**Hand-over after the visit: adult-size soccer humanoid**

The customer is a university robotics group. It plays in the adult-size humanoid soccer league and uses the same machines for walking research and open days. With its partner laboratories it takes 12 a year. Its own students maintain them, alter them and repair them between matches with hand tools.

What they need:

- A two-legged, two-armed robot with a head. The league wants 1,300 to 1,800 mm, measured standing straight.
- 22 powered axes, which their control software expects: six in each leg, three in each arm, two in the waist, two in the neck.
- Mass: 23 kg ready to play, which is their lifting limit for one person. In practice two people catch and lift it.
- It walks with the knees bent about 55 degrees, kicks from one leg, and must hold a 90 degree knee bend on one leg. Knee travel at least 100 degrees.
- Hands push and gesture. Allow 0.1 kg on each; nothing is grasped.
- They own chargers for 22.2 V packs. Count on 350 W while walking, for 0.35 hours.
- It finds the ball by stereo vision and shows messages on its face.
- A person behind it must be able to stop it by hand, and anyone on the touchline by radio. Either stop cuts the drives and leaves the computers running.
- The pack is changed at half-time without stripping the robot. A damaged leg comes off whole, with its wiring.
- It plays indoors on artificial turf, with loose fibres and dust. It falls on its front and back; the pack must not be crushed.

Our side: a general prototype and small-batch shop with machining, sheet metal, welding and plastics printing. Regular suppliers cover castings, forgings, mouldings, extrusions, composites, gears, heat treatment, finishing, circuit boards and standard drive parts.

The designer's answer:

## What one leg has to hold

The leg joints decide this robot. Adding up servos, structure, pack and shells, I estimate 26.4 kg: 12.0 kg for body, arms and head, and 7.2 kg for each leg. That is over the 23 kg asked, so I size the joints for the heavier figure.

Link lengths are 260 mm thigh, 265 mm shin and 115 mm from ankle to floor.

| Joint and case | Needed, N m | Given, rated / peak |
|---|---|---|
| Knee, one leg, 54° bend (23 kg of the robot lies above it) | 23 kg × 9.81 × 0.26 sin 27° = 27 | 43 / 54 |
| Knee, one leg, 90° bend | 23 × 9.81 × 0.186 = 42 | 43 / 54 |
| Hip roll, one leg | 19.2 × 9.81 × 0.094 = 18 | 25 / 40 |
| Hip yaw, thigh leaning 27° | 18 sin 27° = 8 | 11 / 18 |
| Hip pitch, straight leg held level | 7.2 × 9.81 × 0.28 = 20 | 24 / 29 |
| Ankle pitch, load 125 mm ahead (the toe's edge, at 150 mm, needs 38) | 25.7 × 9.81 × 0.125 = 32 | 32 / 39 |
| Ankle roll, on the foot's outer edge | 25.7 × 9.81 × 0.096 = 24 | 25 / 40 |
| Waist pitch, bowed 45° | 7.2 × 9.81 × 0.215 sin 45° = 11 | 25 / 40 |
| Shoulder, arm level with 0.1 kg | 0.9 × 9.81 × 0.2 + 0.1 × 9.81 × 0.47 = 2.2 | 2.8 / 8.4 |

Bought smart servos with reducer, encoder and driver cover all 22 axes in four sizes: nine large, two stronger ones for the knees, two medium and nine small. All run on one supply and one RS-485 bus. A gear or belt stage is counted at 97%.

## Keeping the hips close together

| Choice | Taken | Rejected, and why |
|---|---|---|
| Hip pitch | servo behind the hip, spur pair 1:1 | servo on the hip axis: 9 + 108 + 27 mm puts each hip 144 mm out |
| Knee | servo along the thigh, mitre gears | servo across the knee: 6 + 126 + 10 = 142 mm with horn plate and idler, under hips 136 mm apart |
| Ankle pitch | servo up the shin, belt 24:32 | direct drive: 25 N m where 32 is needed |
| Skeleton | screwed plates and milled blocks | castings: patterns for 12 sets a year, and the bearing seats still need machining |

With hips 288 mm apart, hip roll would need 19.2 × 9.81 × 0.198 = 37 N m, against 25 rated. So the pitch servos lie crosswise behind the hips, and two 60-tooth gears of module 1.5 bridge the 90 mm. Pitch, roll and yaw then cross in one point.

At the servo's full 40 N m the pinion would carry 40 / (0.045 cos 20°) = 950 N, where the servo allows 370 N radially. A second bearing in the pelvis plate supports its far end, takes about half of the force and fixes the gear centres. The servo would still be left with about 475 N, so a current limit of 6 A holds it to 30 N m. The pinion then carries 710 N and the servo about 355 N. That is close for an estimated share, so it is to be worked out from the place of the servo's own bearing, and the limit lowered if it comes out higher. Two bolted crossed roller bearings carry each leg, one at pitch and one at yaw.

Hip yaw uses a medium servo and a 32:74 gear pair. The leg's two 6 mm leads pass through the yaw column in a liner of 14.7 mm bore.

The foot is 154 by 250 mm. Centred under its ankle it would cross the robot's middle by 9 mm, so it sits 19 mm outboard.

## Turning the knee drive through a right angle

The servo used at hip and ankle would give 25 × 0.97 = 24 N m at the knee, short of 27. The 200 W size gives 43 and fits lengthwise in a thigh 60 mm wide.

At 56 N m, teeth on a mean radius of 34.7 mm push with 1,610 N. The drive gear therefore sits on a journal in a 45 × 55 × 6 mm bearing in the plane of its teeth, housed on the servo's flange. Two 15 × 28 × 7 mm bearings carry the shin.

## Getting more torque to the ankle

Moving the pitch servo 95.5 mm up the shin leaves the ankle free for the roll servo, so the two ankle axes cross. The belt needs 25 / 0.0306 = 820 N at rated torque. At the servo's full 40 N m it would pull 1,310 N, and the servo's third of that, about 440 N, would pass its 370 N rating. The 6 A limit used at hip pitch therefore holds this servo to 30 N m too, which still gives the 38 N m for the toe's edge and needs 980 N. I set the two spans to pull 1,000 N together, which leaves the slack one only about 10 N at that peak and gives the servo about 330 N. Another 0.7 kg of robot would use up what is spare at the toe's edge, so the limit and the belt's pull are to be set again for the final mass, and the belt tried for jumping teeth. An outrigger carries bearings for the pulley's end and the ankle shaft. Servo and pulley hub slide 1.5 mm either way, are drawn up by jack screws and then clamped.

## Pieces a small shop can make twelve times

| Family | Material | Process and what it asks |
|---|---|---|
| Frame plates, blocks, feet | 6061-T6 | laser or milling; pocket corners to suit a cutter |
| Side plates of the hip, waist and ankle forks, hip cradles | 7075-T6 | laser and milling; bearing seats cut on the mill |
| Hip gears, all pinions | 42CrMo4 | turned, then hobbed; teeth open at both ends |
| Yaw rings | 7075-T6 | turned, then hobbed |
| Pulleys; ankle shafts, waist coupler | 7075-T6 | milled; turned |
| Head mast, yokes, battery tray | 5052-H32 | laser and bending; inner radius at least the sheet |
| Head and chest shells | ABS | printed in halves, painted |
| Pelvis, shin and forearm covers | PA12 | powder printed; hollows need openings for powder |
| Mitre gears | hardened steel | bought, cut to drawing |

Whatever sits on a large servo's horn is located by a pilot and dowels, so that screws mainly clamp.

## Power, stopping and falls

A 22.2 V, 7 Ah pack holds 155 Wh. Using 80% at 350 W gives 0.355 hours. With every servo at its rating the rail carries 9 × 5 + 2 × 9.3 + 2 × 1.5 + 9 × 0.95 = 75 A, through four 20 A fuses and a fuse for each branch.

Two electronic switches in series feed the servos. Each hangs on its own loop through the stop button on the back and the radio receiver, so either switch cuts all drives. The computers have a separate rail.

The pack lies in a folded tray whose rims stand 4.3 mm above it. A blow on the aluminium door lands on the rims. Posts in the chest keep the cover off the power board.

## Building it and taking a leg off

Hip bearings, gears and cradles go on the pelvis plate first, then the pitch drives and roll servos. Each leg is built aside, hung on its roll servo and closed with the front plate. Pelvis covers, waist, trunk, arms, head and chest covers follow.

For service, the pelvis covers come off around the leg, one plug and one clamp free its leads, and the front plate releases it. The pack comes out behind a door with two screws.

## Check against the brief

| Target | Verdict |
|---|---|
| 1,300 to 1,800 mm | met: 640 mm to the hip + 706 = about 1,345 mm |
| 22 axes | met |
| 23 kg | missed: about 26.4 kg, to be weighed. With 10.4 kg of servos I see no cheap cure, so I ask the customer: may two people always lift it, at 13.2 kg each and somewhat more after the changes below? |
| One leg, 55° bend | met on static torque: 27 of 43 N m; walking and kicking to be tested |
| One leg, 90° bend | missed as a lasting hold: the thigh leans 46°, so hip yaw needs 18 sin 46° = 13 N m, over its rated 11 though within its peak of 18; the knee, at 42 of 43 N m, has no margin. The yaw pair must go from 2.31 to more than 13 / (5.1 × 0.97) = 2.63:1, with a second bearing for its pinion, and the knee pair needs some reduction, both to be worked out from the final mass |
| Knee travel 100° | met: 120° |
| 0.1 kg on a hand | met: 2.2 of 2.8 N m; for pushing I have no force yet, so I ask the customer for one and check the arm against it |
| 22.2 V, 350 W, 0.35 h | not assured: a new pack passes by only 1%; an aged one will fall short, and walking power is to be measured. A larger pack must be chosen for the capacity left late in its life; it adds mass and needs a larger tray, with the plugs above it moved |
| Stereo vision, messages on the face | provided for by a stereo camera and a display behind the face window; sight through the dark pane to be tested |
| Two ways to stop | met, with the handset that belongs to the receiver; radio range to be tested. No servo has a brake, so the robot sinks and must be caught. The servos are ordered with drivers that short their windings when the supply is cut, so that it sinks slowly; how slowly is to be tested |
| Pack and leg changes | provided for; times to be tested |
| Lifting by two | to be tested: the handles are 70 mm wide inside, tight for four fingers; they must grow to about 115 mm, for a whole hand |
| Falls | to be tested |
| Turf fibres | to be tested: the hip and knee gears and the ankle belt run open and need cleaning. Guards must enclose them, as they can also catch fingers |

Three more weak spots remain. The yaw pinion has no second bearing and loads its servo with 8 / (0.020 cos 20°) = 430 N at peak, where 280 N is allowed. With the load on the toe's edge, the foot's front bracket presses on the ankle roll servo's horn with 25.7 × 9.81 × 0.204 / 0.118 = 440 N, over its 370 N; that end needs a bearing of its own before release. And when the trunk bows, the gap beside the handles falls below the 25 mm that a finger needs. The elbows of hanging arms also come within about 20 mm of them, and a bent forearm that swings back can strike them. The waist and arms must stop sooner, until 25 mm stays free at every angle of both.

The model that follows still lacks all these changes. Handles, joint stops, guards and the test of how slowly it sinks hold up its release, because people can be hurt, and so do the ankle's front bearing, the larger pack, and the yaw and knee pairs, without which the 90° hold fails. It also waits for the customer's answer on the mass.

design.py (build123d, millimetres) builds the pieces and their assembly, and ends with product, the parts list, where each made piece names the folder of its shop programs. Its other words: bodies: what moves as one, the first standing still; joins: how the copies of a body hold; joints: a tree, each at 0 in the pose drawn; couples: gears, screws, belts and cables; cables: drawn only; order: each copy with the way it comes from, and how far; show: about six seconds of the product at work; yearly: how many are made in a year; spec: the ratings, loads, sizes and flows of such a product; drives: what moves each axis; tools: tool points with their payload; balances: it walks, flies, swims or balances. Part 1 of 5:

FILE: design.py
"""Adult-size soccer humanoid: 22 servo axes on a screwed aluminium skeleton under printed shells.

Each link has its own frame: x to the robot's left (outward on a limb), -y forward, z up. A limb's pieces are drawn
for the left side about the joint that carries them; the trunk's and head's heights count from the hip axis.
"""
import math
from collections import defaultdict, namedtuple
from contextlib import contextmanager
from functools import cache
from itertools import accumulate

from build123d import *


# ---------------------------------------------------------------- skeleton
HIP_X, THIGH, SHIN, ANKLE_HEIGHT = 68, 260, 265, 115
WAIST_Z, SHOULDER_X, SHOULDER_Z, NECK_Z = 160, 162, 404, 451
UPPER_ARM, ELBOW_TWIST = 294, 15

HIP_FLEX, HIP_SPREAD, HIP_TURN, KNEE_BEND = 27, 2.8, -1.8, 54
WAIST_TURN, NECK_TURN, HEAD_NOD = 5, 0, 0
ARM_BACK, ARM_OUT, ELBOW_BEND = 22, {1: 17.5, -1: 18.5}, {1: 101, -1: 105}

X, Y, Z = Vector(1, 0, 0), Vector(0, 1, 0), Vector(0, 0, 1)
UP = (Align.CENTER, Align.CENTER, Align.MIN)
DOWN = (Align.CENTER, Align.CENTER, Align.MAX)


# ---------------------------------------------------------------- sketching aids
def front(y):
    """Sketch plane with x across and z up; it extrudes forward."""
    return Plane((0, y, 0), X, -Y)


def side(x):
    """Sketch plane with y across and z up; it extrudes outward."""
    return Plane((x, 0, 0), Y, X)


def level(z):
    return Plane.XY.offset(z)


def polar(radius, degrees):
    return radius * math.cos(math.radians(degrees)), radius * math.sin(math.radians(degrees))


def circle_of(radius, count, start=0):
    return [polar(radius, start + 360 * k / count) for k in range(count)]


def both(half):
    """An outline's right half and its mirror image."""
    return [*half, *[(-p[0], *p[1:]) for p in reversed(half) if p[0]]]


def rounded(corners, radius=0):
    """The face inside corners (u, v) or (u, v, radius)."""
    runs = []
    for before, corner, after in zip([corners[-1], *corners], corners, [*corners[1:], corners[0]]):
        at, r = Vector(corner[:2]), corner[2] if len(corner) > 2 else radius
        back, on = (Vector(before[:2]) - at).normalized(), (Vector(after[:2]) - at).normalized()
        half = math.radians(back.get_angle(on)) / 2
        crown = at + (back + on).normalized() * r * (1 / math.sin(half) - 1) if r else at
        runs.append((at + back * r / math.tan(half), crown, at + on * r / math.tan(half)))
    edges = [Edge.make_three_point_arc(*run) for run in runs if (run[0] - run[2]).length > 1e-6]
    edges += [Edge.make_line(a[2], b[0]) for a, b in zip(runs, [*runs[1:], runs[0]]) if (a[2] - b[0]).length > 1e-6]
    face = Face(Wire(edges))
    return face if face.normal_at().Z > 0 else -face


def outline(corners, radius=0):
    add(rounded(corners, radius))


def window(corners, radius=0):
    add(rounded(corners, radius), mode=Mode.SUBTRACT)


def span(u0, u1, v0, v1):
    return [(u0, v0), (u1, v0), (u1, v1), (u0, v1)]


def bore(diameter, *centres):
    """Round holes in the open sketch."""
    with Locations(*(centres or [(0, 0)])):
        Circle(diameter / 2, mode=Mode.SUBTRACT)


def spoked(hub, rim, count, spoke, corner=3.2):
    """The windows between a wheel's hub and its rim, given as diameters; a spoke lies on +x."""
    with BuildSketch(mode=Mode.PRIVATE) as windows:
        Circle(rim / 2)
        bore(hub)
        with PolarLocations(rim / 4, count):
            Rectangle(rim / 2 + 2, spoke, mode=Mode.SUBTRACT)
        fillet(windows.vertices(), corner)
    return windows.sketch


def peg(diameter, start, way, length, mode=Mode.ADD):
    with Locations(Plane(start, z_dir=way)):
        Cylinder(diameter / 2, length, align=UP, mode=mode)


def block(x0, x1, y0, y1, z0, z1, mode=Mode.ADD):
    with Locations(((x0 + x1) / 2, (y0 + y1) / 2, (z0 + z1) / 2)):
        Box(abs(x1 - x0), abs(y1 - y0), abs(z1 - z0), mode=mode)


def turned(profile):
    """Revolves a half section of (radius, z) about z."""
    revolve(Plane.XZ * rounded(profile), Axis.Z)


# ---------------------------------------------------------------- screws and their holes
PITCH = {2.5: 0.45, 3: 0.5, 4: 0.7, 5: 0.8, 6: 1}
CLEARANCE = {2.5: 2.9, 3: 3.4, 4: 4.5, 5: 5.5, 6: 6.6}
COUNTERBORE = {2.5: 5.1, 3: 6.2, 4: 7.6, 5: 9.2}
CAP_HEAD = {2.5: (4.5, 2), 3: (5.5, 2.5), 4: (7, 3), 5: (8.5, 4), 6: (10, 5)}  # ISO 4762: head, key
SUNK_HEAD = 6.72  # ISO 10642 M3
INSERT_D, INSERT_LONG = 4, 6

# A set of like screws: thread, length, the thickness that they clamp, the way that their heads face, and their seats.
Screws = namedtuple("Screws", "d length grip out seats head lock", defaults=["Cap", "thread lock"])
PATCH = "nylon patch"  # where liquid thread lock would crack ABS, or a screw is often undone


def flipped(screws, axis):
    """The same screws on the other side of the plane across that axis."""
    turn = lambda p: Vector(p) - axis * 2 * Vector(p).dot(axis)
    return screws._replace(out=turn(screws.out), seats=[turn(p) for p in screws.seats])


def seats_of(screws, depth=0):
    return [Plane(Vector(p) - screws.out * depth, z_dir=screws.out).location for p in screws.seats]


def clear(*sets, sunk=0):
    """Clearance holes; sunk is the depth of a counterbore over the seat."""
    for screws in sets:
        with Locations(*seats_of(screws)):
            Cylinder(CLEARANCE[screws.d] / 2, screws.grip, align=DOWN, mode=Mode.SUBTRACT)
            if sunk:
                Cylinder(COUNTERBORE[screws.d] / 2, sunk, align=UP, mode=Mode.SUBTRACT)
            if screws.head == "Countersunk":
                Cone(0, SUNK_HEAD / 2, SUNK_HEAD / 2, align=DOWN, mode=Mode.SUBTRACT)


def tap(*sets, through=0):
    """Tapped holes: through that thickness, or blind with the tap drill three pitches deeper."""
    for screws in sets:
        pitch = PITCH[screws.d]
        thread = through or screws.length - screws.grip + 2 * pitch
        with Locations(*seats_of(screws, screws.grip)):
            Cylinder(screws.d / 2, thread, align=DOWN, mode=Mode.SUBTRACT)
            if not through:
                Cylinder((screws.d - pitch) / 2, thread + 3 * pitch, align=DOWN, mode=Mode.SUBTRACT)


def insert_holes(*sets):
    for screws in sets:
        with Locations(*seats_of(screws, screws.grip)):
            Cylinder(INSERT_D / 2, INSERT_LONG + 2, align=DOWN, mode=Mode.SUBTRACT)


# ---------------------------------------------------------------- shells: smooth bodies
def evened(rows, count):
    """Rows at even steps on curves through the given ones that never overshoot them: a loft through uneven sections bulges."""
    steps = [math.dist(a[:2], b[:2]) for a, b in zip(rows, rows[1:])]
    rates = [[(v - u) / h for u, v in zip(a, b)] for a, b, h in zip(rows, rows[1:], steps)]
    slopes = [rates[0], *([2 * p * q / (p + q) if p * q > 0 else 0 for p, q in zip(a, b)] for a, b in zip(rates, rates[1:])), rates[-1]]
    out = []
    for i in range(count):
        s, k = i * sum(steps) / (count - 1), 0
        while k < len(steps) - 1 and s > steps[k]:
            s, k = s - steps[k], k + 1
        t, h = s / steps[k], steps[k]
        out.append([(1 + 2 * t) * (1 - t) ** 2 * a + t * (1 - t) ** 2 * h * p + t * t * (3 - 2 * t) * b + t * t * (t - 1) * h * q
                    for a, b, p, q in zip(rows[k], rows[k + 1], slopes[k], slopes[k + 1])])
    return out


def pillow(half, centre, layers, grow=0.0):
    """A smooth solid along y. half is the right half of its front outline; each layer is (y, how far the sides, the top
    and the bottom draw in), and the outline shrinks toward the height centre. grow moves the whole skin outward."""
    wide, top, low = max(p[0] for p in half), half[0][1] - centre, centre - half[-1][1]
    near, far = layers[0][0], layers[-1][0]
    ring = both(half)
    ring = ring[len(half) - 1:] + ring[:len(half) - 1]  # the seam lies underneath
    steps = [0, *accumulate(math.dist(a, b) for a, b in zip(ring, [*ring[1:], ring[0]]))]
    shrink = lambda size, by: (size - by) * (size + grow) / size ** 2
    sections = []
    for y, sides, above, below in evened(layers, 25):
        y += grow * (2 * y - near - far) / (far - near)
        points = [(x * shrink(wide, sides), y, centre + (z - centre) * (shrink(top, above) if z > centre else shrink(low, below))) for x, z in ring]
        sections.append(Wire([Edge.make_spline(points, periodic=True, parameters=steps)]))
    return Solid.make_loft(sections)


def swept(corners, y0, y1, rise=0.0):
    """A prism on a front outline from y0 back to y1, climbing by rise for each millimetre."""
    return Solid.extrude(front(y0) * rounded(corners), (0, y1 - y0, rise * (y1 - y0)))


def flared(*rims):
    """A ruled solid through front outlines, each given as (y, corners)."""
    return Solid.make_loft([(front(y) * rounded(corners)).outer_wire() for y, corners in rims], ruled=True)


# ---------------------------------------------------------------- head shells
HEAD_WALL, HEAD_MID, HEAD_SEAM = 2, 602, 37
HEAD_HALF = [(0, 701), (38, 700), (70, 695), (94, 683), (110, 666), (119, 645), (123, 619), (123, 590), (119, 564), (110, 542), (90, 520), (62, 506), (31, 500), (0, 499)]
HEAD_LAYERS = [(-100, 92, 78, 78), (-98, 62, 53, 52), (-93, 40, 35, 33), (-84, 23, 21, 19), (-69, 10, 10, 9), (-48, 2.5, 3, 3), (-24, 0.3, 0.5, 0.5), (0, 0, 0, 0),
               (24, 1, 1, 3), (47, 6, 6, 10), (67, 17, 15, 20), (83, 34, 29, 34), (94, 58, 50, 53), (100, 92, 78, 78)]
HAIR, LOCK, HAIR_RISE, HAIR_Y = 3, 5.5, 0.3, -110  # how far the fringe and its upper lock stand proud, and their slope
HAIRLINE = [(-150, 628), (-60, 631, 300), (-17, 638), (45, 632, 300), (150, 628), (150, 760), (-150, 760)]
LOCK_LINE = [(-16, 640), (45, 634, 300), (150, 630), (150, 760), (-22, 760), (-49, 664, 34)]
FACE_Y, FACE_HALF, FACE_LOW, FACE_HIGH, FACE_PEAK, FACE_BEVEL = -74, 75, 532, 634, (-17, 641), 10
PANE_LAP, PANE_THICK = 4, 2
EAR_Y, EAR_Z, EAR_D, EAR_X, EAR_LEAN = -4, 574, 70, 132.5, 19
ANTENNA_Z, ANTENNA_X, ANTENNA_WALL = 558, 127, 6
MAST_Y, MAST_THICK, NECK_SLOT = -28, 3, 36
MAST_BOSS_SCREWS = Screws(3, 8, MAST_THICK, Y, [(x, MAST_Y + MAST_THICK, z) for x, z in ((-96, 580), (96, 580), (-68, 660), (68, 660))], lock=PATCH)
HEAD_SEAM_SCREWS = Screws(3, 10, 4, Y, [(x, HEAD_SEAM + 4, z) for x, z in ((-116, 622), (116, 622), (-76, 526), (76, 526))], lock=PATCH)
CHIN_VENTS = [(53, -8), (88, -8)]


def face_opening(more, wall=0):
    x, low, high, corner = FACE_HALF + more + wall, FACE_LOW - more - wall, FACE_HIGH + more / 3 + wall, 17 + more + wall
    return [(-x, low, corner), (x, low, corner), (x, high, 10), (20, high + 1, 150), (FACE_PEAK[0], FACE_PEAK[1] + high - FACE_HIGH), (-40, high + 1, 60), (-x, high, 10)]


def pane_outline(more=0):
    x, low, high = FACE_HALF + PANE_LAP + more, FACE_LOW - PANE_LAP - more, FACE_PEAK[1] + PANE_LAP + more
    return [(-x, low, 22), (x, low, 22), (x, high, 18), (-x, high, 18)]


def head_skin(grow):
    return pillow(HEAD_HALF, HEAD_MID, HEAD_LAYERS, grow)


def ear(way, wall=0):
    """The leaning boss that carries an antenna."""
    seat = Plane((way * EAR_X, EAR_Y, EAR_Z), Y, (way * math.cos(math.radians(EAR_LEAN)), 0, -math.sin(math.radians(EAR_LEAN))))
    with BuildPart() as boss:
        turned([(0, -wall), (EAR_D / 2 - wall, -wall, 4), (EAR_D / 2 + 3 - wall, -32), (0, -32)])
    return seat * boss.part


@cache
def head_shell():
    """The whole head as one hollow body, before it is parted."""
    above = lambda line, inset=0: swept([(p[0], p[1] + inset, *p[2:]) for p in line], HAIR_Y, HEAD_SEAM - inset, HAIR_RISE)
    crown = Solid.make_cone(1, 180, 150, Plane((0, 0, HEAD_MID), X, (0, -HAIR_RISE, 1)))
    with BuildPart() as room:
        add(head_skin(-HEAD_WALL))
        add(head_skin(HAIR - HEAD_WALL) & above(HAIRLINE, 2 * HEAD_WALL))
        add(head_skin(LOCK - HEAD_WALL) & crown & swept(span(-14, 150, HEAD_MID, 760), HAIR_Y, HEAD_SEAM - 3 * HEAD_WALL))  # the hollow under the lock
        for way in (1, -1):
            add(ear(way, HEAD_WALL + 1))
            peg(20, (way * (ANTENNA_X - ANTENNA_WALL), EAR_Y, ANTENNA_Z), X * way, 15, Mode.SUBTRACT)
        add(swept(pane_outline(), FACE_Y, FACE_Y + HEAD_WALL), mode=Mode.SUBTRACT)  # the window's seat
        add(flared((FACE_Y + HEAD_WALL, face_opening(0, PANE_LAP + 1)), (HAIR_Y, face_opening(FACE_BEVEL * 1.5, HEAD_WALL))), mode=Mode.SUBTRACT)
        for x, y, z in MAST_BOSS_SCREWS.seats:
            peg(9, (x, MAST_Y, z), -Y, 80, Mode.SUBTRACT)
        for x, y, z in HEAD_SEAM_SCREWS.seats:
            peg(12, (x, HEAD_SEAM - 14, z), Y, 70, Mode.SUBTRACT)
    with BuildPart() as shell:
        add(head_skin(0))
        add(head_skin(HAIR) & above(HAIRLINE))
        add(head_skin(LOCK) & above(LOCK_LINE))
        add([ear(1), ear(-1)])
        add(room.part, mode=Mode.SUBTRACT)
        add(flared((FACE_Y, face_opening(0)), (HAIR_Y, face_opening(FACE_BEVEL * 1.5))), mode=Mode.SUBTRACT)
        add(swept(face_opening(0), FACE_Y, FACE_Y + 5), mode=Mode.SUBTRACT)
        block(-NECK_SLOT, NECK_SLOT, MAST_Y - 4, HEAD_SEAM + 1, 480, 515, Mode.SUBTRACT)
    return shell.part


def make_head_front():
    with BuildPart() as shell:
        add(head_shell())
        block(-160, 160, HEAD_SEAM, 120, 480, 730, Mode.SUBTRACT)
        insert_holes(MAST_BOSS_SCREWS, HEAD_SEAM_SCREWS)
        for way in (1, -1):
            peg(12, (way * ANTENNA_X, EAR_Y, ANTENNA_Z), X * way, 10, Mode.SUBTRACT)  # a flat seat for the antenna
            peg(6.5, (way * ANTENNA_X, EAR_Y, ANTENNA_Z), X * -way, ANTENNA_WALL, Mode.SUBTRACT)
            for x, y in CHIN_VENTS:
                peg(8, (way * x, y, 480), Z, 46, Mode.SUBTRACT)
    return shell.part


def make_head_back():
    with BuildPart() as shell:
        add(head_shell())
        block(-160, 160, -120, HEAD_SEAM, 480, 730, Mode.SUBTRACT)
        for seat in HEAD_SEAM_SCREWS.seats:  # wide, as the two prints shrink apart
            peg(3.8, seat, -Y, HEAD_SEAM_SCREWS.grip, Mode.SUBTRACT)
            peg(6.8, seat, Y, 70, Mode.SUBTRACT)
    return shell.part


# ---------------------------------------------------------------- chest shells
CHEST_WALL, CHEST_MID, CHEST_X = 2, 345, 133
CHEST_HALF = [(0, 476), (42, 475), (78, 471), (102, 465), (121, 455), (130.5, 440), (CHEST_X, 420), (CHEST_X, 390), (CHEST_X, 360), (CHEST_X, 330), (132.5, 300),
              (129, 273), (118, 250), (101, 232), (80, 220), (42, 212), (0, 210)]
CHEST_LAYERS = [(-86, 96, 104, 92), (-84, 62, 82, 60), (-80, 34, 60, 34), (-72, 15, 40, 16), (-58, 4.5, 21, 6), (-40, 1, 7, 1.5), (-20, 0, 1, 0), (0, 0, 0, 0), (22, 0, 1, 0),
                (44, 1, 4, 1), (64, 4, 12, 5), (80, 12, 25, 14), (90, 27, 44, 29), (94, 50, 68, 52), (95, 84, 98, 86)]
COLLAR_Z, COLLAR_HALF, COLLAR_LIP_Y, SCOOP_LOW, SCOOP_BLEND = 431, 57, -54, 374, 10
ARCH_TOP, ARCH_R, ARCH_BEVEL = 253, 128, 7
CAGE_Y, CAGE_PLATE, CHEST_POST, BACK_POST = 45, 3, 25, 30
CHEST_SCREW_AT = [(x, z) for x in (-90, 90) for z in (303, 377)]
CHEST_SCREWS = Screws(3, 12, 6, -Y, [(x, -CAGE_Y - CAGE_PLATE - CHEST_POST - 6, z) for x, z in CHEST_SCREW_AT], lock=PATCH)
BACK_SCREWS = Screws(3, 12, 6, Y, [(x, CAGE_Y + CAGE_PLATE + BACK_POST + 6, z) for x, z in CHEST_SCREW_AT], lock=PATCH)
FLANK_Y, FLANK_Z, FLANK_X = 7, 308, 129.5
FLANK_SCREW = Screws(3, 10, 4, X, [(FLANK_X + 4, FLANK_Y, FLANK_Z)], lock=PATCH)
SHOULDER_HOLE, SEAM_GAP = 59, 0.2
# Each arm's lead leaves behind the shoulder, where the arm never swings, in a slit grommet at the end of a slot that is open to the shoulder hole
ARM_CABLE_AT, ARM_SEAT_X, ARM_SLOT, ARM_GROMMET = (52, 408), 131.5, 9, (10, 6, 14)  # the grommet's hole, bore and flange
# The stop button's whole head stands clear of the back, for a palm and for fingers, and just inside the line from head to pelvis on which
# the robot lands when it falls on its back. The main switch lies in a well
Well = namedtuple("Well", "x z y floor mouth")
STOP_WELL, SWITCH_WELL, WELL_TOP, PANEL_Y, PANEL = Well(-52, 402, 88, 34, 50), Well(52, 402, 84, 30, 36), 97, 96, 2
# In a fall on the chest, pads in the cover land on two posts that stand higher than the power board's parts
BOARD_THICK, SHORT_POST, GUARD_AT, GUARD_GAP = 1.6, 6, [(-31, 328), (31, 328)], 0.5
GUARD_PAD_Y = -CAGE_Y - CAGE_PLATE - SHORT_POST - BOARD_THICK - CHEST_POST - GUARD_GAP
SWITCH_CUT = (19.2, 13)
DOOR, DOOR_HOLE, DOOR_Z, DOOR_THICK, DOOR_FRAME = (170, 114), (146, 104), 314, 1.5, 8  # the pack is unplugged and changed through it
DOOR_SCREWS = Screws(3, 8, DOOR_THICK, Y, [(x, PANEL_Y + DOOR_THICK, DOOR_Z) for x in (-80, 80)], lock=PATCH)


def collared(wall):
    """The chest's body, that far inside its skin, less the neck's notch and the scoop in front of it."""
    x, z = COLLAR_HALF + wall, COLLAR_Z - wall
    reach, mid = 64 + wall, SCOOP_LOW + 64
    with BuildPart() as dish:
        turned([(0, 0), (reach - 12, 0, 16 + wall), (reach + 10, 45), (0, 45)])
    with BuildPart() as body:
        add(pillow(CHEST_HALF, CHEST_MID, CHEST_LAYERS, -wall))
        add(Plane((0, COLLAR_LIP_Y + wall, mid), X, (0, -1, 0.2)) * dish.part, mode=Mode.SUBTRACT)
        skin = body.faces().sort_by(SortBy.AREA)[-1]
        fillet(skin.edges().filter_by(lambda edge: edge.center().Y < 0 and edge.center().Z > SCOOP_LOW + 2), SCOOP_BLEND - wall)
        add(swept([(-x - 22, 490), (-x - 5, 462, 30), (-x + 1, z, 7 + wall), (x - 1, z, 7 + wall), (x + 5, 462, 30), (x + 22, 490)], -110, 110), mode=Mode.SUBTRACT)
    return body.part


def waist_arch(more):
    """The arch over the waist, with the bevel on its front edge."""
    radius = ARCH_R + more
    with BuildPart() as arch:
        turned([(0, -110), (radius, -110), (radius, 70), (radius + 3 * ARCH_BEVEL, 110), (0, 110)])
    return Plane((0, 0, ARCH_TOP - ARCH_R), X, -Y) * arch.part


@cache
def chest_shell():
    with BuildPart() as room:
        add(collared(CHEST_WALL))
        add(waist_arch(CHEST_WALL), mode=Mode.SUBTRACT)
        for screws in (CHEST_SCREWS, BACK_SCREWS):
            for seat in screws.seats:
                peg(11, Vector(seat) - screws.out * screws.grip, screws.out, 30, Mode.SUBTRACT)
        for x, z in GUARD_AT:
            peg(20, (x, GUARD_PAD_Y, z), -Y, 10, Mode.SUBTRACT)
    with BuildPart() as shell:
        add(collared(0))
        for cutter in (waist_arch(0), room.part):
            add(cutter, mode=Mode.SUBTRACT)
        with BuildSketch(level(410)):  # open round the neck
            outline(span(-COLLAR_HALF + 1.5, COLLAR_HALF - 1.5, -38, 62), 10)
        extrude(amount=30, mode=Mode.SUBTRACT)
        with BuildSketch(level(200)):  # open over the waist
            outline(span(-83, 83, -53, 53), 3)
        extrude(amount=62, mode=Mode.SUBTRACT)
        peg(SHOULDER_HOLE, (-150, 0, SHOULDER_Z), X, 30, Mode.SUBTRACT)
        peg(SHOULDER_HOLE, (150, 0, SHOULDER_Z), -X, 30, Mode.SUBTRACT)
    return shell.part


def make_chest_cover():
    with BuildPart() as cover:
        add(chest_shell())
        block(-150, 150, -SEAM_GAP, 120, 190, 500, Mode.SUBTRACT)
        clear(CHEST_SCREWS, sunk=12)
        for way in (1, -1):  # tabs under the back cover's flanks
            block(way * (FLANK_X - 9), way * (CHEST_X - 1), -14, -2, FLANK_Z - 6, FLANK_Z + 6)
            block(way * (FLANK_X - 9), way * FLANK_X, -2, FLANK_Y + 6, FLANK_Z - 6, FLANK_Z + 6)
        insert_holes(FLANK_SCREW, flipped(FLANK_SCREW, X))
    return cover.part


def well_cone(well, wall=0):
    with BuildPart() as cone:
        turned([(0, -wall), (well.floor / 2 + wall, -wall), (well.mouth / 2 + wall, WELL_TOP - well.y), (0, WELL_TOP - well.y)])
    return Plane((well.x, well.y, well.z), X, Y) * cone.part


def make_back_cover():
    skin = pillow(CHEST_HALF, CHEST_MID, CHEST_LAYERS, -CHEST_WALL / 2)
    with BuildPart() as cover:
        add(chest_shell())
        block(-150, 150, -120, SEAM_GAP, 190, 500, Mode.SUBTRACT)
        lap = span(-DOOR[0] / 2 - 5, DOOR[0] / 2 + 5, DOOR_Z - DOOR[1] / 2 + 2, DOOR_Z + DOOR[1] / 2 + 5)  # joins the door's frame to the wall
        add(swept([(*p, 18) for p in lap], PANEL_Y - DOOR_FRAME + 1, PANEL_Y + 5) & skin)
        clear(BACK_SCREWS, sunk=16)
        for way in (1, -1):
            peg(10, (way * FLANK_X, FLANK_Y, FLANK_Z), X * way, 3)
            seat = lambda wide, out: side(way * (ARM_SEAT_X + out)) * Pos(*ARM_CABLE_AT) * rounded([(-32, -wide / 2), (wide / 2, -wide / 2, wide / 2), (wide / 2, wide / 2, wide / 2), (-32, wide / 2)])
            extrude(seat(ARM_GROMMET[2] + 5, 0), amount=PANEL, dir=X * -way)
            for out, toward in ((0, way), (-PANEL, -way)):  # room for the grommet's flanges
                extrude(seat(ARM_GROMMET[2] + 0.6, out), amount=3, dir=X * toward, mode=Mode.SUBTRACT)
            extrude(seat(ARM_SLOT, 1), amount=PANEL + 2, dir=X * -way, mode=Mode.SUBTRACT)
            peg(ARM_GROMMET[0], (way * 150, *ARM_CABLE_AT), X * -way, 30, Mode.SUBTRACT)
            peg(SHOULDER_HOLE + 0.4, (way * 150, 0, SHOULDER_Z), X * -way, 30, Mode.SUBTRACT)
        clear(FLANK_SCREW, flipped(FLANK_SCREW, X), sunk=2)
        for well in (STOP_WELL, SWITCH_WELL):
            add(well_cone(well, PANEL) & skin)
            add(well_cone(well), mode=Mode.SUBTRACT)
        with BuildSketch(front(PANEL_Y)) as doorway:
            with Locations((0, DOOR_Z)):
                RectangleRounded(*DOOR, 14)
        extrude(amount=DOOR_FRAME)
        extrude(doorway.sketch, amount=-5, mode=Mode.SUBTRACT)
        with BuildSketch(front(110)):
            with Locations(STOP_WELL[:2]):
                Circle(8.1)
            with Locations(SWITCH_WELL[:2]):
                Rectangle(*SWITCH_CUT)
            with Locations((0, DOOR_Z)):
                RectangleRounded(*DOOR_HOLE, 3)
        extrude(amount=48, mode=Mode.SUBTRACT)
        with BuildSketch(level(215)):  # the legs' cables leave here
            for way in (1, -1):
                outline(span(way * 50, way * 83, 46, 78), 5)
        extrude(amount=34, mode=Mode.SUBTRACT)
        insert_holes(DOOR_SCREWS)
    return cover.part


def make_battery_door():
    """A blow presses it on the rims of the pack's tray, which lead the load past the cells into the cage"""
    with BuildPart() as door:
        with BuildSketch(front(PANEL_Y)):
            with Locations((0, DOOR_Z)):
                RectangleRounded(DOOR[0] - 1, DOOR[1] - 1, 13.5)
            with Locations((0, DOOR_Z + 37)):
                with GridLocations(9, 0, 15, 1):
                    SlotOverall(24, 4, rotation=90, mode=Mode.SUBTRACT)  # vents, above the pack
        extrude(amount=-DOOR_THICK)
        clear(DOOR_SCREWS)
    return door.part


# ---------------------------------------------------------------- pelvis covers
PELVIS_WALL, PELVIS_MID, PELVIS_INNER = 1.8, 50, 9.5
PELVIS_HALF = [(0, 114), (36, 114), (70, 114), (100, 114), (120, 111), (130, 99), (136, 78), (140, 52), (140, 26), (137, 2), (122, -14), (90, -26), (56, -41), (28, -49.5), (0, -50.5)]
PELVIS_LAYERS = [(-97, 84, 48, 92), (-95, 47, 29, 78), (-91, 30, 16, 60), (-83, 17, 7, 40), (-66, 5, 2, 20), (-38, 1, 0, 6), (-8, 0, 0, 0), (22, 0, 0, 0), (52, 0, 0, 2), (80, 0, 1, 7),
                 (104, 0, 4, 16), (123, 2, 12, 29), (137, 10, 24, 44), (144, 30, 38, 60)]
LEG_ARCH = [(31, -80), (35, 30, 28), (72, 45, 60), (111, 44, 10), (120, 10), (170, 10), (170, -80)]
LEG_FACET = [(12, -80), (16, 44, 40), (68, 70, 90), (140, 68, 14), (150, 11), (171, 11), (171, -80)]
FACET_Y = (-88.5, -98)
FLANK_CUT, FLANK_CUT_Y, FLANK_FLARE = [(141, 60), (114, 14), (114, -80), (190, -80), (190, 60)], (-100, 70), 26  # the lower outer corner draws in toward the front
SKIRT = [(-100, 22), (-20, 16, 80), (50, -3, 80), (170, -3), (170, -80), (-100, -80)]
SKIRT_RIM = [(0, 50), (131, 50), (127, 106, 22), (80, 127, 100), (0, 133)]  # blunts the edge where the skirt runs out flat
CROTCH_END_Y, PELVIS_SEAM = -28, 70  # each side's cover comes off in two pieces, with the leg in place


@cache
def pelvis_shell():
    facet = lambda back: flared((FACET_Y[0] + back, LEG_ARCH), (FACET_Y[1] + back, LEG_FACET))
    flank = lambda inward: flared(*[(y, [(x + out - inward, z) for x, z in FLANK_CUT]) for y, out in zip(FLANK_CUT_Y, (0, FLANK_FLARE))])
    with BuildPart() as room:
        add(pillow(PELVIS_HALF, PELVIS_MID, PELVIS_LAYERS, -PELVIS_WALL))
        add(flank(1.2 * PELVIS_WALL), mode=Mode.SUBTRACT)
        add(facet(1.4 * PELVIS_WALL), mode=Mode.SUBTRACT)
    with BuildPart() as shell:
        add(pillow(PELVIS_HALF, PELVIS_MID, PELVIS_LAYERS))
        add([facet(0), flank(0)], mode=Mode.SUBTRACT)
        add(room.part, mode=Mode.SUBTRACT)
        block(-160, PELVIS_INNER, -110, 160, -70, 130, Mode.SUBTRACT)
        arch = [(x + 0.5, z - 0.5, *r) for x, z, *r in LEG_ARCH[:5]]
        add(swept([*arch, (LEG_ARCH[4][0], -80.5)], -100, -40), mode=Mode.SUBTRACT)
        add(Solid.extrude(side(0) * rounded(SKIRT), X * 180) & swept([arch[0], arch[1][:2], (170, arch[1][1]), (170, arch[0][1])], -110, 180), mode=Mode.SUBTRACT)
        extrude(level(-10) * rounded(SKIRT_RIM), amount=13, mode=Mode.SUBTRACT)
        block(0, 60, CROTCH_END_Y, 170, -80, SKIRT[3][1], Mode.SUBTRACT)
    return shell.part


# ---------------------------------------------------------------- forearm
FOREARM_WALL, FOREARM_ROOT = 1.6, 42
# sections down the forearm: distance from the elbow, inward offset, inward tilt, radius
FOREARM_ROWS = [(FOREARM_ROOT, 0, 0, 16), (50, 0, 0, 21.5), (64, 0, 0, 31), (84, 0, 0, 38), (106, 2, 5, 37.5), (128, 6, 15, 33), (147, 13, 29, 27.5), (161, 21, 43, 25.5),
                (169, 28, 53, 29.5), (173.5, 33.5, 57, 36), (176, 37.5, 57, 39.5), (177.5, 40, 57, 38.5)]
YOKE_THICK, YOKE_HALF = 3, 15
FOREARM_SCREWS = Screws(3, 8, YOKE_THICK, Z, [(x, y, YOKE_THICK - FOREARM_ROOT) for x in (-8, 8) for y in (-6, 6)])


def forearm_plane(row):
    down, inward, tilt, _ = row
    return Plane((-inward, 0, -down), Y, (-math.sin(math.radians(tilt)), 0, -math.cos(math.radians(tilt))))


def make_forearm():
    pad = forearm_plane(FOREARM_ROWS[-1])
    with BuildPart() as room:
        for row in FOREARM_ROWS[:-2]:
            with BuildSketch(forearm_plane(row)):
                Circle(row[3] - FOREARM_WALL * (1.7 if row is FOREARM_ROWS[-3] else 1.2))
        loft()
        block(-40, 40, -40, 40, -FOREARM_ROOT - 9, 0, Mode.SUBTRACT)
    with BuildPart() as arm:
        for row in FOREARM_ROWS:
            with BuildSketch(forearm_plane(row)):
                Circle(row[3])
        loft()
        add(room.part, mode=Mode.SUBTRACT)
        insert_holes(FOREARM_SCREWS)
        peg(8, (0, 0, -FOREARM_ROOT), -Z, 14, Mode.SUBTRACT)  # powder escapes here and through the pad
        with BuildSketch(pad):
            with Locations((-4, 8), (4, 8)):
                Circle(2)
        extrude(amount=-12, mode=Mode.SUBTRACT)
        with BuildSketch(pad):
            Rectangle(2 * FOREARM_ROWS[-1][3] - 4, 1)  # the seam across the pad
        extrude(amount=-0.6, mode=Mode.SUBTRACT)
    return arm.part


# ---------------------------------------------------------------- bought units
# Large smart servo, PH54 class. Its horn face is z = 0 and its case lies behind it.
BIG, BIG_LONG, BIG_HORN, BIG_PILOT, BIG_CIRCLE, BIG_ROW, BIG_REAR = 27, 108, 44, 12, 18, 18, 14
BIG_FLANGE, BIG_BARREL, BIG_HOLE_DEEP = (4, 10), (50, 29), 7
BIG_STATIONS = (7, 32, 43, 55, 67, 79, 91)  # rows of side holes, from the horn face
BIG_CORNER, BIG_SOCKET = 22.5, 101
BIG_HOLES = ([(Rot(0, 0, turn) * Pos(u, BIG, -z)).position for turn in (0, 90, 180, 270) for u in (-BIG_ROW, BIG_ROW) for z in BIG_STATIONS])
BIG_HOLES = ([(p, -Vector(round(p.X / BIG * 0.6), round(p.Y / BIG * 0.6), 0)) for p in BIG_HOLES]
             + [(Vector(x, y, -BIG_FLANGE[0]), -Z) for x in (-BIG_CORNER, BIG_CORNER) for y in (-BIG_CORNER, BIG_CORNER)])
# The knee's servo is the 200 W one of that class: the same in front, but longer, with its side sockets in open bays at its end
KNEE_LONG, KNEE_BAY = 126, (22, 10, 24)  # a bay's width, depth and length
BIG_HORN_HOLES = [(Vector(*p, 0), -Z) for p in circle_of(BIG_CIRCLE, 8)]
DOWEL_D, DOWEL_LONG, DOWEL_AT = 3, 8, circle_of(11.5, 2)  # ISO 2338, half in the horn
DOWEL_HOLE, DOWEL_SEAT, DOWEL_SLOT, LONG_DOWEL = DOWEL_D + 0.03, DOWEL_D - 0.02, 1, 16


def case_holes(long):
    return BIG_HOLES + [(Vector(x, y, -long), Z) for x in (-BIG_REAR, BIG_REAR) for y in (-BIG_REAR, BIG_REAR)]


def large_case(long):
    with BuildPart() as case:
        for start, end in (BIG_FLANGE, (BIG_BARREL[1], long)):
            with BuildSketch(level(-start)) as square:
                Rectangle(2 * BIG, 2 * BIG)
                chamfer(square.vertices(), 3)
            extrude(amount=start - end)
        peg(BIG_BARREL[0], (0, 0, -BIG_FLANGE[1]), -Z, BIG_BARREL[1] - BIG_FLANGE[1])
        peg(BIG_HORN + 0.2, (0, 0, 0), -Z, BIG_FLANGE[1] + 0.2, Mode.SUBTRACT)
        with Locations(*[Rot(0, 0, turn) * Pos(0, BIG, -z) for turn in (0, 90, 180, 270) for z in range(46, 92, 7)]):
            Box(26, 1.6, 2, mode=Mode.SUBTRACT)  # cooling ribs
        block(-8, 8, -4, 4, -long, 5 - long, Mode.SUBTRACT)
        with Locations(*[Plane(at, z_dir=way) for at, way in case_holes(long)]):
            Cylinder(1.5, BIG_HOLE_DEEP, align=UP, mode=Mode.SUBTRACT)
    return case.part


def make_large_servo_case():
    with BuildPart() as case:
        add(large_case(BIG_LONG))
        with Locations((0, BIG, -BIG_SOCKET), (0, -BIG, -BIG_SOCKET)):
            Box(22, 10, 7, mode=Mode.SUBTRACT)  # keyed sockets for power and bus
    return case.part


def make_knee_servo_case():
    wide, deep, long = KNEE_BAY
    with BuildPart() as case:
        add(large_case(KNEE_LONG))
        with Locations((0, BIG, -KNEE_LONG), (0, -BIG, -KNEE_LONG)):
            Box(wide, 2 * deep, long, align=UP, mode=Mode.SUBTRACT)
    return case.part


def make_large_servo_horn():
    with BuildPart() as horn:
        turned([(0, 2), (BIG_PILOT / 2 - 0.4, 2), (BIG_PILOT / 2, 1.6), (BIG_PILOT / 2, 0), (BIG_HORN / 2, 0), (BIG_HORN / 2, -BIG_FLANGE[1]), (0, -BIG_FLANGE[1])])
        with PolarLocations(BIG_CIRCLE, 8):
            Cylinder(1.5, BIG_HOLE_DEEP, align=DOWN, mode=Mode.SUBTRACT)
        with Locations(*DOWEL_AT):
            Cylinder(DOWEL_D / 2, DOWEL_LONG, mode=Mode.SUBTRACT)
    return horn.part


def make_knee_servo_horn():
    return make_large_servo_horn()


def make_dowel(length=DOWEL_LONG):
    with BuildPart() as dowel:
        Cylinder(DOWEL_D / 2, length, align=UP)
        chamfer(dowel.edges().filter_by(GeomType.CIRCLE), 0.3)
    return dowel.part


def dowel_holes(horn=Location()):
    """Reamed through a piece that sits on a large horn."""
    with Locations(*[horn * Pos(*p) for p in DOWEL_AT]):
        Cylinder(DOWEL_HOLE / 2, 3 * DOWEL_LONG, mode=Mode.SUBTRACT)


def dowel_pair(first, second, slot_angle=90):
    """In the open sketch: a hole for one dowel, and a slot that takes up the scatter of its distance to the other."""
    bore(DOWEL_HOLE, first)
    with Locations(second):
        SlotCenterToCenter(DOWEL_SLOT, DOWEL_HOLE, rotation=slot_angle, mode=Mode.SUBTRACT)


# Medium smart servo, PH42 class, framed like the large one; a collar round its horn centres it
MID, MID_LONG, MID_FACE, MID_HORN, MID_COLLAR, MID_CIRCLE, MID_CORNER, MID_SOCKET, MID_HOLE_DEEP = 21, 84, 3.5, 32, 36, 11, 17, 76, 6
COLLAR_HIGH, REGISTER_FIT = 1.5, 0.03
MID_HOLES = [(Vector(x, y, -MID_FACE), -Z) for x in (-MID_CORNER, MID_CORNER) for y in (-MID_CORNER, MID_CORNER)]
MID_HORN_HOLES = [(Vector(*p, 0), -Z) for p in circle_of(MID_CIRCLE, 8)]


def make_medium_servo_case():
    with BuildPart() as case:
        with BuildSketch(level(-MID_FACE)) as square:
            Rectangle(2 * MID, 2 * MID)
            chamfer(square.vertices(), 2)
        extrude(amount=MID_FACE - MID_LONG)
        peg(MID_COLLAR, (0, 0, -MID_FACE), Z, COLLAR_HIGH)
        peg(MID_HORN + 0.2, (0, 0, 0), -Z, 9.2, Mode.SUBTRACT)
        with Locations(*[Rot(0, 0, turn) * Pos(0, MID, -z) for turn in (0, 90, 180, 270) for z in range(34, 68, 6)]):
            Box(22, 1.6, 2, mode=Mode.SUBTRACT)  # cooling ribs
        with Locations((0, MID, -MID_SOCKET), (0, -MID, -MID_SOCKET)):
            Box(22, 10, 7, mode=Mode.SUBTRACT)  # keyed sockets for power and bus
        with Locations(*[Plane(at, z_dir=way) for at, way in MID_HOLES]):
            Cylinder(1.5, BIG_HOLE_DEEP, align=UP, mode=Mode.SUBTRACT)
    return case.part


def make_medium_servo_horn():
    with BuildPart() as horn:
        turned([(0, 2), (BIG_PILOT / 2 - 0.4, 2), (BIG_PILOT / 2, 1.6), (BIG_PILOT / 2, 0), (MID_HORN / 2, 0), (MID_HORN / 2, -9), (0, -9)])
        with PolarLocations(MID_CIRCLE, 8):
            Cylinder(1.25, MID_HOLE_DEEP, align=DOWN, mode=Mode.SUBTRACT)
    return horn.part


# Small smart servo, MX-106 size. Its axis is z, with the horn at +z, the idler at -z and the long end toward -y.
SMALL_HALF, SMALL_SHORT, SMALL_LONG, SMALL_FACE, SMALL_HORN_Z, SMALL_HORN, SMALL_CIRCLE, SMALL_ROW = 20, 15.5, 50, 21.5, 25, 28, 11, 16
SMALL_COLLAR, SMALL_PILOT, SMALL_SOCKET = 30, 8, 44  # the collar centres the case, and the pilot hole what sits on the horn
SMALL_STATIONS, SMALL_HOLE_DEEP = (10, -28, -45), 6
SMALL_HOLES = [(Vector(x, y, way * SMALL_FACE), Z * -way) for way in (1, -1)
               for x, y in [(x, y) for x in (-SMALL_ROW, SMALL_ROW) for y in SMALL_STATIONS] + [(0, SMALL_STATIONS[2])]]
SMALL_HORN_HOLES = [(Vector(*p, way * SMALL_HORN_Z), Z * -way) for way in (1, -1) for p in circle_of(SMALL_CIRCLE, 8)]


def make_small_servo_case():
    with BuildPart() as case:
        with BuildSketch():
            outline(both([(SMALL_HALF - 6, SMALL_SHORT), (SMALL_HALF, SMALL_SHORT - 6.5), (SMALL_HALF, -SMALL_LONG, 2)]))
        extrude(amount=SMALL_FACE, both=True)
        peg(SMALL_COLLAR, (0, 0, SMALL_FACE), Z, COLLAR_HIGH)
        Cylinder(4.05, 2 * SMALL_FACE, mode=Mode.SUBTRACT)
        with Locations((0, 0, SMALL_FACE), (0, 0, -SMALL_FACE)):
            Cylinder(SMALL_HORN / 2 + 0.1, 7.2, mode=Mode.SUBTRACT)
        with Locations(*[(x, y, 0) for x in (-SMALL_HALF, SMALL_HALF) for y in range(-18, -40, -5)]):
            Box(2, 2, 30, mode=Mode.SUBTRACT)  # cooling ribs
        with Locations((SMALL_HALF, -SMALL_SOCKET, 0), (-SMALL_HALF, -SMALL_SOCKET, 0)):
            Box(8, 5.5, 16, mode=Mode.SUBTRACT)  # keyed XT30 (2+2) sockets for power and bus
        with Locations(*[Plane(at, z_dir=way) for at, way in SMALL_HOLES]):
            Cylinder(1.25, SMALL_HOLE_DEEP, align=UP, mode=Mode.SUBTRACT)
    return case.part


def make_small_servo_horn():
    """Horn, output shaft and idler."""
    with BuildPart() as horn:
        Cylinder(4, 2 * SMALL_FACE)
        for way in (1, -1):
            peg(SMALL_HORN, (0, 0, way * SMALL_HORN_Z), Z * -way, 7)
        peg(SMALL_PILOT, (0, 0, SMALL_HORN_Z), -Z, 3, Mode.SUBTRACT)
        with Locations(*[Plane(at, z_dir=way) for at, way in SMALL_HORN_HOLES]):
            Cylinder(1.25, SMALL_HOLE_DEEP, align=UP, mode=Mode.SUBTRACT)
    return horn.part


# Bolted crossed roller bearing 20 x 70 x 12; its counterbores face +z.
SLEW_BORE, SLEW_D, SLEW_WIDE, SLEW_TRACK, SLEW_INNER, SLEW_OUTER, SLEW_SINK = 20, 70, 12, 20.75, 14, 28.5, 3.3
SLEW_BOSS, SLEW_RELIEF = 36, 47  # what may touch the inner ring, and what must clear it


def make_crossed_roller_outer_ring():
    mid, vee = SLEW_WIDE / 2, 3.4
    with BuildPart() as ring:
        turned([(SLEW_TRACK + 0.25, 0), (SLEW_D / 2, 0), (SLEW_D / 2, SLEW_WIDE), (SLEW_TRACK + 0.25, SLEW_WIDE), (SLEW_TRACK + 0.25, mid + vee),
                (SLEW_TRACK + 0.25 + vee, mid), (SLEW_TRACK + 0.25, mid - vee)])
        chamfer(ring.edges().filter_by(GeomType.CIRCLE).group_by(SortBy.RADIUS)[-1], 0.6)
        with Locations((0, 0, SLEW_WIDE)):
            with PolarLocations(SLEW_OUTER, 6):
                CounterBoreHole(1.7, 3.25, SLEW_SINK)
    return ring.part

def make_crossed_roller_inner_ring():
    mid, vee = SLEW_WIDE / 2, 3.4
    with BuildPart() as ring:
        turned([(SLEW_BORE / 2, 0), (SLEW_TRACK - 0.25, 0), (SLEW_TRACK - 0.25, mid - vee), (SLEW_TRACK, mid - vee), (SLEW_TRACK + vee, mid), (SLEW_TRACK, mid + vee),
                (SLEW_TRACK - 0.25, mid + vee), (SLEW_TRACK - 0.25, SLEW_WIDE), (SLEW_BORE / 2, SLEW_WIDE)])
        chamfer(ring.edges().filter_by(GeomType.CIRCLE).group_by(SortBy.RADIUS)[0], 0.6)
        with PolarLocations(SLEW_INNER, 6):
            Cylinder(1.5, 2 * SLEW_WIDE, mode=Mode.SUBTRACT)
    return ring.part


# Slim crossed roller bearing 30 x 41 x 5, at shoulder pitch and neck yaw
SLIM_BORE, SLIM_D, SLIM_WIDE, SLIM_TRACK, SLIM_BOSS, SLIM_RELIEF = 30, 41, 5, 17.6, 32.5, 38


def slim_track(gap):
    mid, vee = SLIM_WIDE / 2, 1.3
    return [(SLIM_TRACK + gap, z) if z != mid else (SLIM_TRACK + gap + vee, z) for z in (0, mid - vee, mid, mid + vee, SLIM_WIDE)]


def make_slim_roller_outer_ring():
    with BuildPart() as ring:
        turned([*slim_track(0.05), (SLIM_D / 2, SLIM_WIDE), (SLIM_D / 2, 0)])
        chamfer(ring.edges().filter_by(GeomType.CIRCLE).group_by(SortBy.RADIUS)[-1], 0.3)
    return ring.part


def make_slim_roller_inner_ring():
    with BuildPart() as ring:
        turned([*slim_track(0), (SLIM_BORE / 2, SLIM_WIDE), (SLIM_BORE / 2, 0)])
        chamfer(ring.edges().filter_by(GeomType.CIRCLE).group_by(SortBy.RADIUS)[0], 0.3)
    return ring.part


# Ball bearings: 6802 behind the roll and waist servos and beyond the hip pinions and drive pulleys, 6902 at knee and ankle pitch, 6709 in the knee's drive mitre.
# A shoulder may touch the inner ring, a relief clears it
BALL_BORE = 15
Ball = namedtuple("Ball", "name d wide split shoulder relief bore", defaults=[BALL_BORE])
IDLER, MAIN = Ball("Idler bearing", 24, 5, 17.9, 17.5, 21), Ball("Main bearing", 28, 7, 19.2, 18.5, 24.5)
THIN = Ball("Mitre bearing", 55, 6, 50, 47.5, 52.5, 45)
BALL_JOURNAL, IDLER_SEAT, MAIN_SEAT, THIN_SEAT = BALL_BORE + 0.002, IDLER.d - 0.01, MAIN.d - 0.01, THIN.d - 0.01  # k5 and M7


def make_inner_ring(ball):
    with BuildPart() as ring:
        turned(span(ball.bore / 2, ball.split / 2, 0, ball.wide))
    return ring.part


def make_outer_ring(ball):
    with BuildPart() as ring:
        turned(span(ball.split / 2 + 0.05, ball.d / 2, 0, ball.wide))
        chamfer(ring.edges().filter_by(GeomType.CIRCLE).group_by(SortBy.RADIUS)[-1], 0.3)
    return ring.part


def make_screw(head, d, length):
    """ISO 4762 cap or ISO 10642 countersunk screw."""
    across, key = CAP_HEAD[d]
    shank = [(d / 2, 0.12 * d - length), (0.38 * d, -length), (0, -length)]
    with BuildPart() as screw:
        if head == "Cap":
            turned([(0, d), (0.45 * across, d), (across / 2, 0.9 * d), (across / 2, 0), (d / 2, 0), *shank])
        else:
            turned([(0, 0), (SUNK_HEAD / 2, 0), (d / 2, (d - SUNK_HEAD) / 2), *shank])
        with BuildSketch(level(screw.part.bounding_box().max.Z)):
            RegularPolygon((key if head == "Cap" else 2) / 2, 6, major_radius=False)
        extrude(amount=-0.55 * d if head == "Cap" else -1.1, mode=Mode.SUBTRACT)
    return screw.part


def make_insert():
    with BuildPart() as insert:
        turned(span(1.5, INSERT_D / 2, -INSERT_LONG, 0))
    return insert.part


STANDOFF_DEEP = 7


def stud_of(length):
    return min(length // 2, 6)


def make_standoff(length):
    """Male-female hexagon standoff M3."""
    with BuildPart() as standoff:
        with BuildSketch():
            RegularPolygon(2.75, 6, major_radius=False)
        extrude(amount=length)
        Cylinder(1.5, stud_of(length), align=DOWN)
        peg(3, (0, 0, length), -Z, min(STANDOFF_DEEP, length - 1), Mode.SUBTRACT)
    return standoff.part


def make_spacer(outside, hole, length):
    with BuildPart() as spacer:
        turned(span(hole / 2, outside / 2, 0, length))
    return spacer.part


# Axial fan 40 x 40 x 10; it blows toward -z.
FAN_SIDE, FAN_THICK, FAN_PITCH, FAN_BORE, FAN_HUB, FAN_FLANGE = 40, 10, 32, 37.4, 21, 7


def make_fan_frame():
    with BuildPart() as frame:
        with BuildSketch():
            RectangleRounded(FAN_SIDE, FAN_SIDE, 3.4)
            bore(FAN_BORE)
            with GridLocations(FAN_PITCH, FAN_PITCH, 2, 2):
                Circle(1.75, mode=Mode.SUBTRACT)
        extrude(amount=FAN_THICK)
        with Locations((0, 0, FAN_THICK)):
            with GridLocations(FAN_PITCH, FAN_PITCH, 2, 2):
                Cylinder(3, FAN_THICK - FAN_FLANGE, align=DOWN, mode=Mode.SUBTRACT)
        with BuildSketch():
            Circle(FAN_HUB / 2)
            with PolarLocations(14.5, 4):
                Rectangle(10, 3)
        extrude(amount=2)
        Cylinder(1.5, 8, align=UP)
    return frame.part


def make_fan_rotor():
    with BuildPart() as rotor:
        turned([(0, 8.1), (1.55, 8.1), (1.55, 2.2), (FAN_HUB / 2, 2.2), (FAN_HUB / 2, 9.5, 0.8), (0, 9.5)])
        with Locations(*[Rot(0, 0, 360 / 7 * k) * Pos(13.5, 0, 5.9) * Rot(40, 0, 0) for k in range(7)]):
            Box(8.4, 9, 0.8)
    return rotor.part


# Rubber-lined P-clip for a 12 bundle, which runs along y
P_CLIP_D = 12  # diameter of the cable, pipe or hose that it holds
P_CLIP_W = 12  # width of the steel band
P_CLIP_T = 0.8  # thickness of the band
P_CLIP_LINER = 1.5  # thickness of the rubber under the band
P_CLIP_BEND = 1.5  # inner radius of the upper leg's bend
P_CLIP_HOLE = 5.3  # screw hole
P_CLIP_HX = 13.5  # from the bundle's axis to the screw
P_CLIP_END = 19.5  # from the bundle's axis to the legs' end
P_CLIP_RUN = 5.93  # straight rubber on the lower leg
P_CLIP_ARC = 289  # how far the rubber goes round the loop
P_CLIP_WIDE = 14.4  # width over the rubber


def make_p_clip_band():
    r, b = P_CLIP_D / 2 + P_CLIP_LINER + P_CLIP_T / 2, P_CLIP_BEND + P_CLIP_T / 2  # to the middle of the band: the loop, the upper leg's bend
    zl, zu = r + P_CLIP_T / 2, 1.5 * P_CLIP_T + 0.2
    fall = math.asin((zl - zu - b) / (r + b))
    xb = (r + b) * math.cos(fall)
    deg = math.degrees(fall)
    with BuildPart() as band:
        with BuildLine(Plane.XZ) as path:
            Line((P_CLIP_END, P_CLIP_T / 2), (0, P_CLIP_T / 2))
            CenterArc((0, zl), r, -90, -270 - deg)
            CenterArc((xb, zu + b), b, 180 - deg, 90 + deg)
            Line((xb, zu), (P_CLIP_END, zu))
        with BuildSketch(Plane(origin=(P_CLIP_END, 0, P_CLIP_T / 2), x_dir=(0, 1, 0), z_dir=(-1, 0, 0))):
            Rectangle(P_CLIP_W, P_CLIP_T)
        sweep(path=path.line)
        with Locations((P_CLIP_HX, 0)):
            Cylinder(P_CLIP_HOLE / 2, 10, mode=Mode.SUBTRACT)
        fillet(band.edges().filter_by(Axis.Z).group_by(Axis.X)[-1], 0.4 * P_CLIP_W)  # the legs' rounded ends
    return band.part


def make_p_clip_liner():
    r = P_CLIP_D / 2 + P_CLIP_LINER  # the band's inside
    zl = r + P_CLIP_T
    with BuildPart() as liner:
        with BuildSketch(Plane.YZ) as channel:  # a channel that grips the band's edges
            with Locations((0, (P_CLIP_T + P_CLIP_LINER - 0.8) / 2)):
                Rectangle(P_CLIP_WIDE, P_CLIP_T + P_CLIP_LINER + 0.8)
            with Locations((0, P_CLIP_T / 2)):
                Rectangle(P_CLIP_W + 0.1, P_CLIP_T + 0.1, mode=Mode.SUBTRACT)
            with Locations((0, -0.5)):
                Rectangle(P_CLIP_W - 4, 1.2, mode=Mode.SUBTRACT)
        extrude(amount=P_CLIP_RUN)
        revolve(channel.sketch, axis=Axis((0, 0, zl), (0, 1, 0)), revolution_arc=P_CLIP_ARC)
        split(bisect_by=Plane.XY)  # the screw presses the lips flat on the face below
    return liner.part


# Open rubber grommet; z = 0 is the panel's outer face
RUBBER_GROMMET_HOLE = 25  # hole in the panel
RUBBER_GROMMET_T = 2  # panel thickness
RUBBER_GROMMET_BORE = 19  # bore, for the cable
RUBBER_GROMMET_OD = 31  # flange diameter
RUBBER_GROMMET_F = 2  # flange thickness, each side
RUBBER_GROMMET_H = 6  # height over all
RUBBER_GROMMET_SKIN = 0  # skin that closes the bore at the outer face, 0 if open


def make_grommet(hole=RUBBER_GROMMET_HOLE, clear_bore=RUBBER_GROMMET_BORE, across=RUBBER_GROMMET_OD):
    with BuildPart() as grommet:
        with Locations((0, 0, RUBBER_GROMMET_F / 2), (0, 0, -RUBBER_GROMMET_T - RUBBER_GROMMET_F / 2)):
            Cylinder(across / 2, RUBBER_GROMMET_F)
        fillet(grommet.edges(), 0.4 * RUBBER_GROMMET_F)
        with Locations((0, 0, -RUBBER_GROMMET_T / 2)):
            Cylinder(hole / 2, RUBBER_GROMMET_T)  # the groove that the panel sits in
        with Locations((0, 0, RUBBER_GROMMET_F - RUBBER_GROMMET_SKIN)):
            Cylinder(clear_bore / 2, RUBBER_GROMMET_H - RUBBER_GROMMET_SKIN, align=(Align.CENTER, Align.CENTER, Align.MAX), mode=Mode.SUBTRACT)
        rims = grommet.edges().filter_by(GeomType.CIRCLE).filter_by(lambda e: abs(e.radius - clear_bore / 2) < 0.01).sort_by(Axis.Z)
        fillet(rims[:1] if RUBBER_GROMMET_SKIN else rims, 0.2 * RUBBER_GROMMET_F)
    return grommet.part


# In-line plugs, drawn mated: each lies along y on z = 0, under a screwed saddle that stands between its ears
Held = namedtuple("Held", "wide high long screws_apart")
LEG_PLUG, COVER_PLUG, LEAD_PAIR = Held(26.4, 11.6, 36, 2 * BIG_ROW), Held(13, 8, 26, 23), Held(12.2, 6, 0, 24)  # Mini-Fit 2 x 6, Micro-Fit 2 x 4, two 6 mm leads
SADDLE_WIDE, SADDLE_WALL, SADDLE_FOOT = 9, 1.6, 3


def saddle_screws(held, length=8):
    return Screws(3, length, SADDLE_FOOT, Z, [(way * held.screws_apart / 2, 0, SADDLE_FOOT) for way in (-1, 1)], lock=PATCH)


def make_plug(held):
    with BuildPart() as plug:
        Box(held.wide, held.long, held.high, align=UP)
        with Locations(*[(0, way * (SADDLE_WIDE / 2 + 1.2), 0) for way in (-1, 1)]):
            Box(held.wide + 3, 2, held.high, align=UP)
        block(-2, 2, SADDLE_WIDE / 2 + 1, held.long / 2 - 1, held.high, held.high + 3)  # the latch
    return plug.part


def make_saddle(held):
    inner, end = held.wide / 2 + 0.1, held.screws_apart / 2 + 4
    with BuildPart() as saddle:
        with BuildSketch(front(0)):
            outline(both([(inner + SADDLE_WALL, held.high + SADDLE_WALL, SADDLE_WALL), (inner + SADDLE_WALL, SADDLE_FOOT), (end, SADDLE_FOOT, 1), (end, 0)]))
            window(span(-inner, inner, -1, held.high))
        extrude(amount=SADDLE_WIDE / 2, both=True)
        clear(saddle_screws(held))
    return saddle.part


# ---------------------------------------------------------------- teeth
PRESSURE, BACKLASH = 20, 0.12


def flank(module, teeth, radius):
    """Half the angle that an involute tooth fills at that radius, in degrees."""
    base = module * teeth / 2 * math.cos(math.radians(PRESSURE))
    involute = lambda a: math.tan(a) - a
    return math.degrees((math.pi / 2 - BACKLASH / module / 2) / teeth + involute(math.radians(PRESSURE)) - involute(math.acos(min(base / radius, 1))))


def spur(module, teeth):
    """A spur gear's face, with a tooth on +x."""
    pitch, edges = module * teeth / 2, []
    root, radii = pitch - 1.25 * module, [pitch - module, pitch, pitch + module]
    foot = flank(module, teeth, radii[0]) + math.degrees(0.2 * module / root)
    for k in range(teeth):
        at = 360 * k / teeth
        rising, falling = ([polar(r, at + way * flank(module, teeth, r)) for r in radii[::-way]] for way in (-1, 1))
        edges += [Edge.make_line(polar(root, at - foot), rising[0]), Edge.make_three_point_arc(*rising), Edge.make_line(rising[-1], falling[0]),
                  Edge.make_three_point_arc(*falling), Edge.make_line(falling[-1], polar(root, at + foot)),
                  Edge.make_line(polar(root, at + foot), polar(root, at + 360 / teeth - foot))]
    return Face(Wire(edges))


# Spiral mitre gears, which a gear maker cuts, bores and hardens to these sizes. The cone's apex is the origin and the gear lies at +z.
MITRE_MODULE, MITRE_TEETH, MITRE_FACE, MITRE_TWIST, MITRE_WEB, MITRE_BACK = 1.5, 50, 8, 4, 34, 42
MITRE_CONE, MITRE_DOWELS = MITRE_MODULE * MITRE_TEETH / math.sqrt(2), circle_of(24, 2, 90)
# The drive mitre is dished deeper, and sits on a journal that runs in a bearing in the plane of its teeth
MITRE_HORN, MITRE_JOURNAL, MITRE_SPIGOT = 29, 7.5, 18
DRIVE_WEB = MITRE_HORN + MITRE_JOURNAL


def on_cone(distance, height):
    """Radius and z of the point that far down the pitch cone and that high over it."""
    height *= distance / MITRE_CONE
    return (distance + height) / math.sqrt(2), (distance - height) / math.sqrt(2)


def mitre_blank(hand, web):
    heights = [MITRE_MODULE * h for h in (-1.45, -0.2, 1)]
    halves = [(MITRE_CONE + h) * math.sin(math.radians(flank(MITRE_MODULE, MITRE_TEETH * math.sqrt(2), MITRE_CONE + h))) - 0.02 for h in heights]
    sections = []
    for step in (0, 0.5, 1):
        distance = MITRE_CONE - MITRE_FACE * step
        left, right = ([(on_cone(distance, h)[0], way * half * distance / MITRE_CONE, on_cone(distance, h)[1]) for h, half in zip(heights, halves)] for way in (1, -1))
        edges = [Edge.make_three_point_arc(*left), Edge.make_line(left[-1], right[-1]), Edge.make_three_point_arc(*right[::-1]), Edge.make_line(right[0], left[0])]
        sections.append(Rot(0, 0, hand * MITRE_TWIST * step) * Wire(edges))
    tooth = Solid.make_loft(sections)
    toe, heel = (on_cone(distance, -1.25 * MITRE_MODULE) for distance in (MITRE_CONE - MITRE_FACE - 0.3, MITRE_CONE + 0.3))
    with BuildPart() as gear:
        turned([(0, web), (toe[0] - 1, web), toe, heel, (heel[0] - 3, MITRE_BACK), (0, MITRE_BACK)])
        with PolarLocations(0, MITRE_TEETH):
            add(tooth)
        with PolarLocations(25.5, 8, start_angle=22.5):
            Cylinder(3.5, 100, mode=Mode.SUBTRACT)
    return gear.part


def make_knee_drive_mitre():
    with BuildPart() as gear:
        add(mitre_blank(1, DRIVE_WEB))
        Cylinder(MITRE_SPIGOT / 2, 100, mode=Mode.SUBTRACT)
        clear(MITRE_HORN_SCREWS, sunk=MITRE_BACK - MITRE_HORN - MITRE_HORN_SCREWS.grip)
        dowel_holes(Pos(0, 0, DRIVE_WEB))
    return gear.part


def make_knee_mitre():
    with BuildPart() as gear:
        add(mitre_blank(-1, MITRE_WEB))
        Cylinder(MAIN.relief / 2, 100, mode=Mode.SUBTRACT)
        peg(MAIN_SEAT, (0, 0, MITRE_BACK), -Z, MAIN.wide, Mode.SUBTRACT)
        with PolarLocations(BIG_CIRCLE, 8):
            Cylinder(1.5, 100, mode=Mode.SUBTRACT)
        with Locations(*MITRE_DOWELS):
            Cylinder(DOWEL_D / 2, 100, mode=Mode.SUBTRACT)
    return gear.part
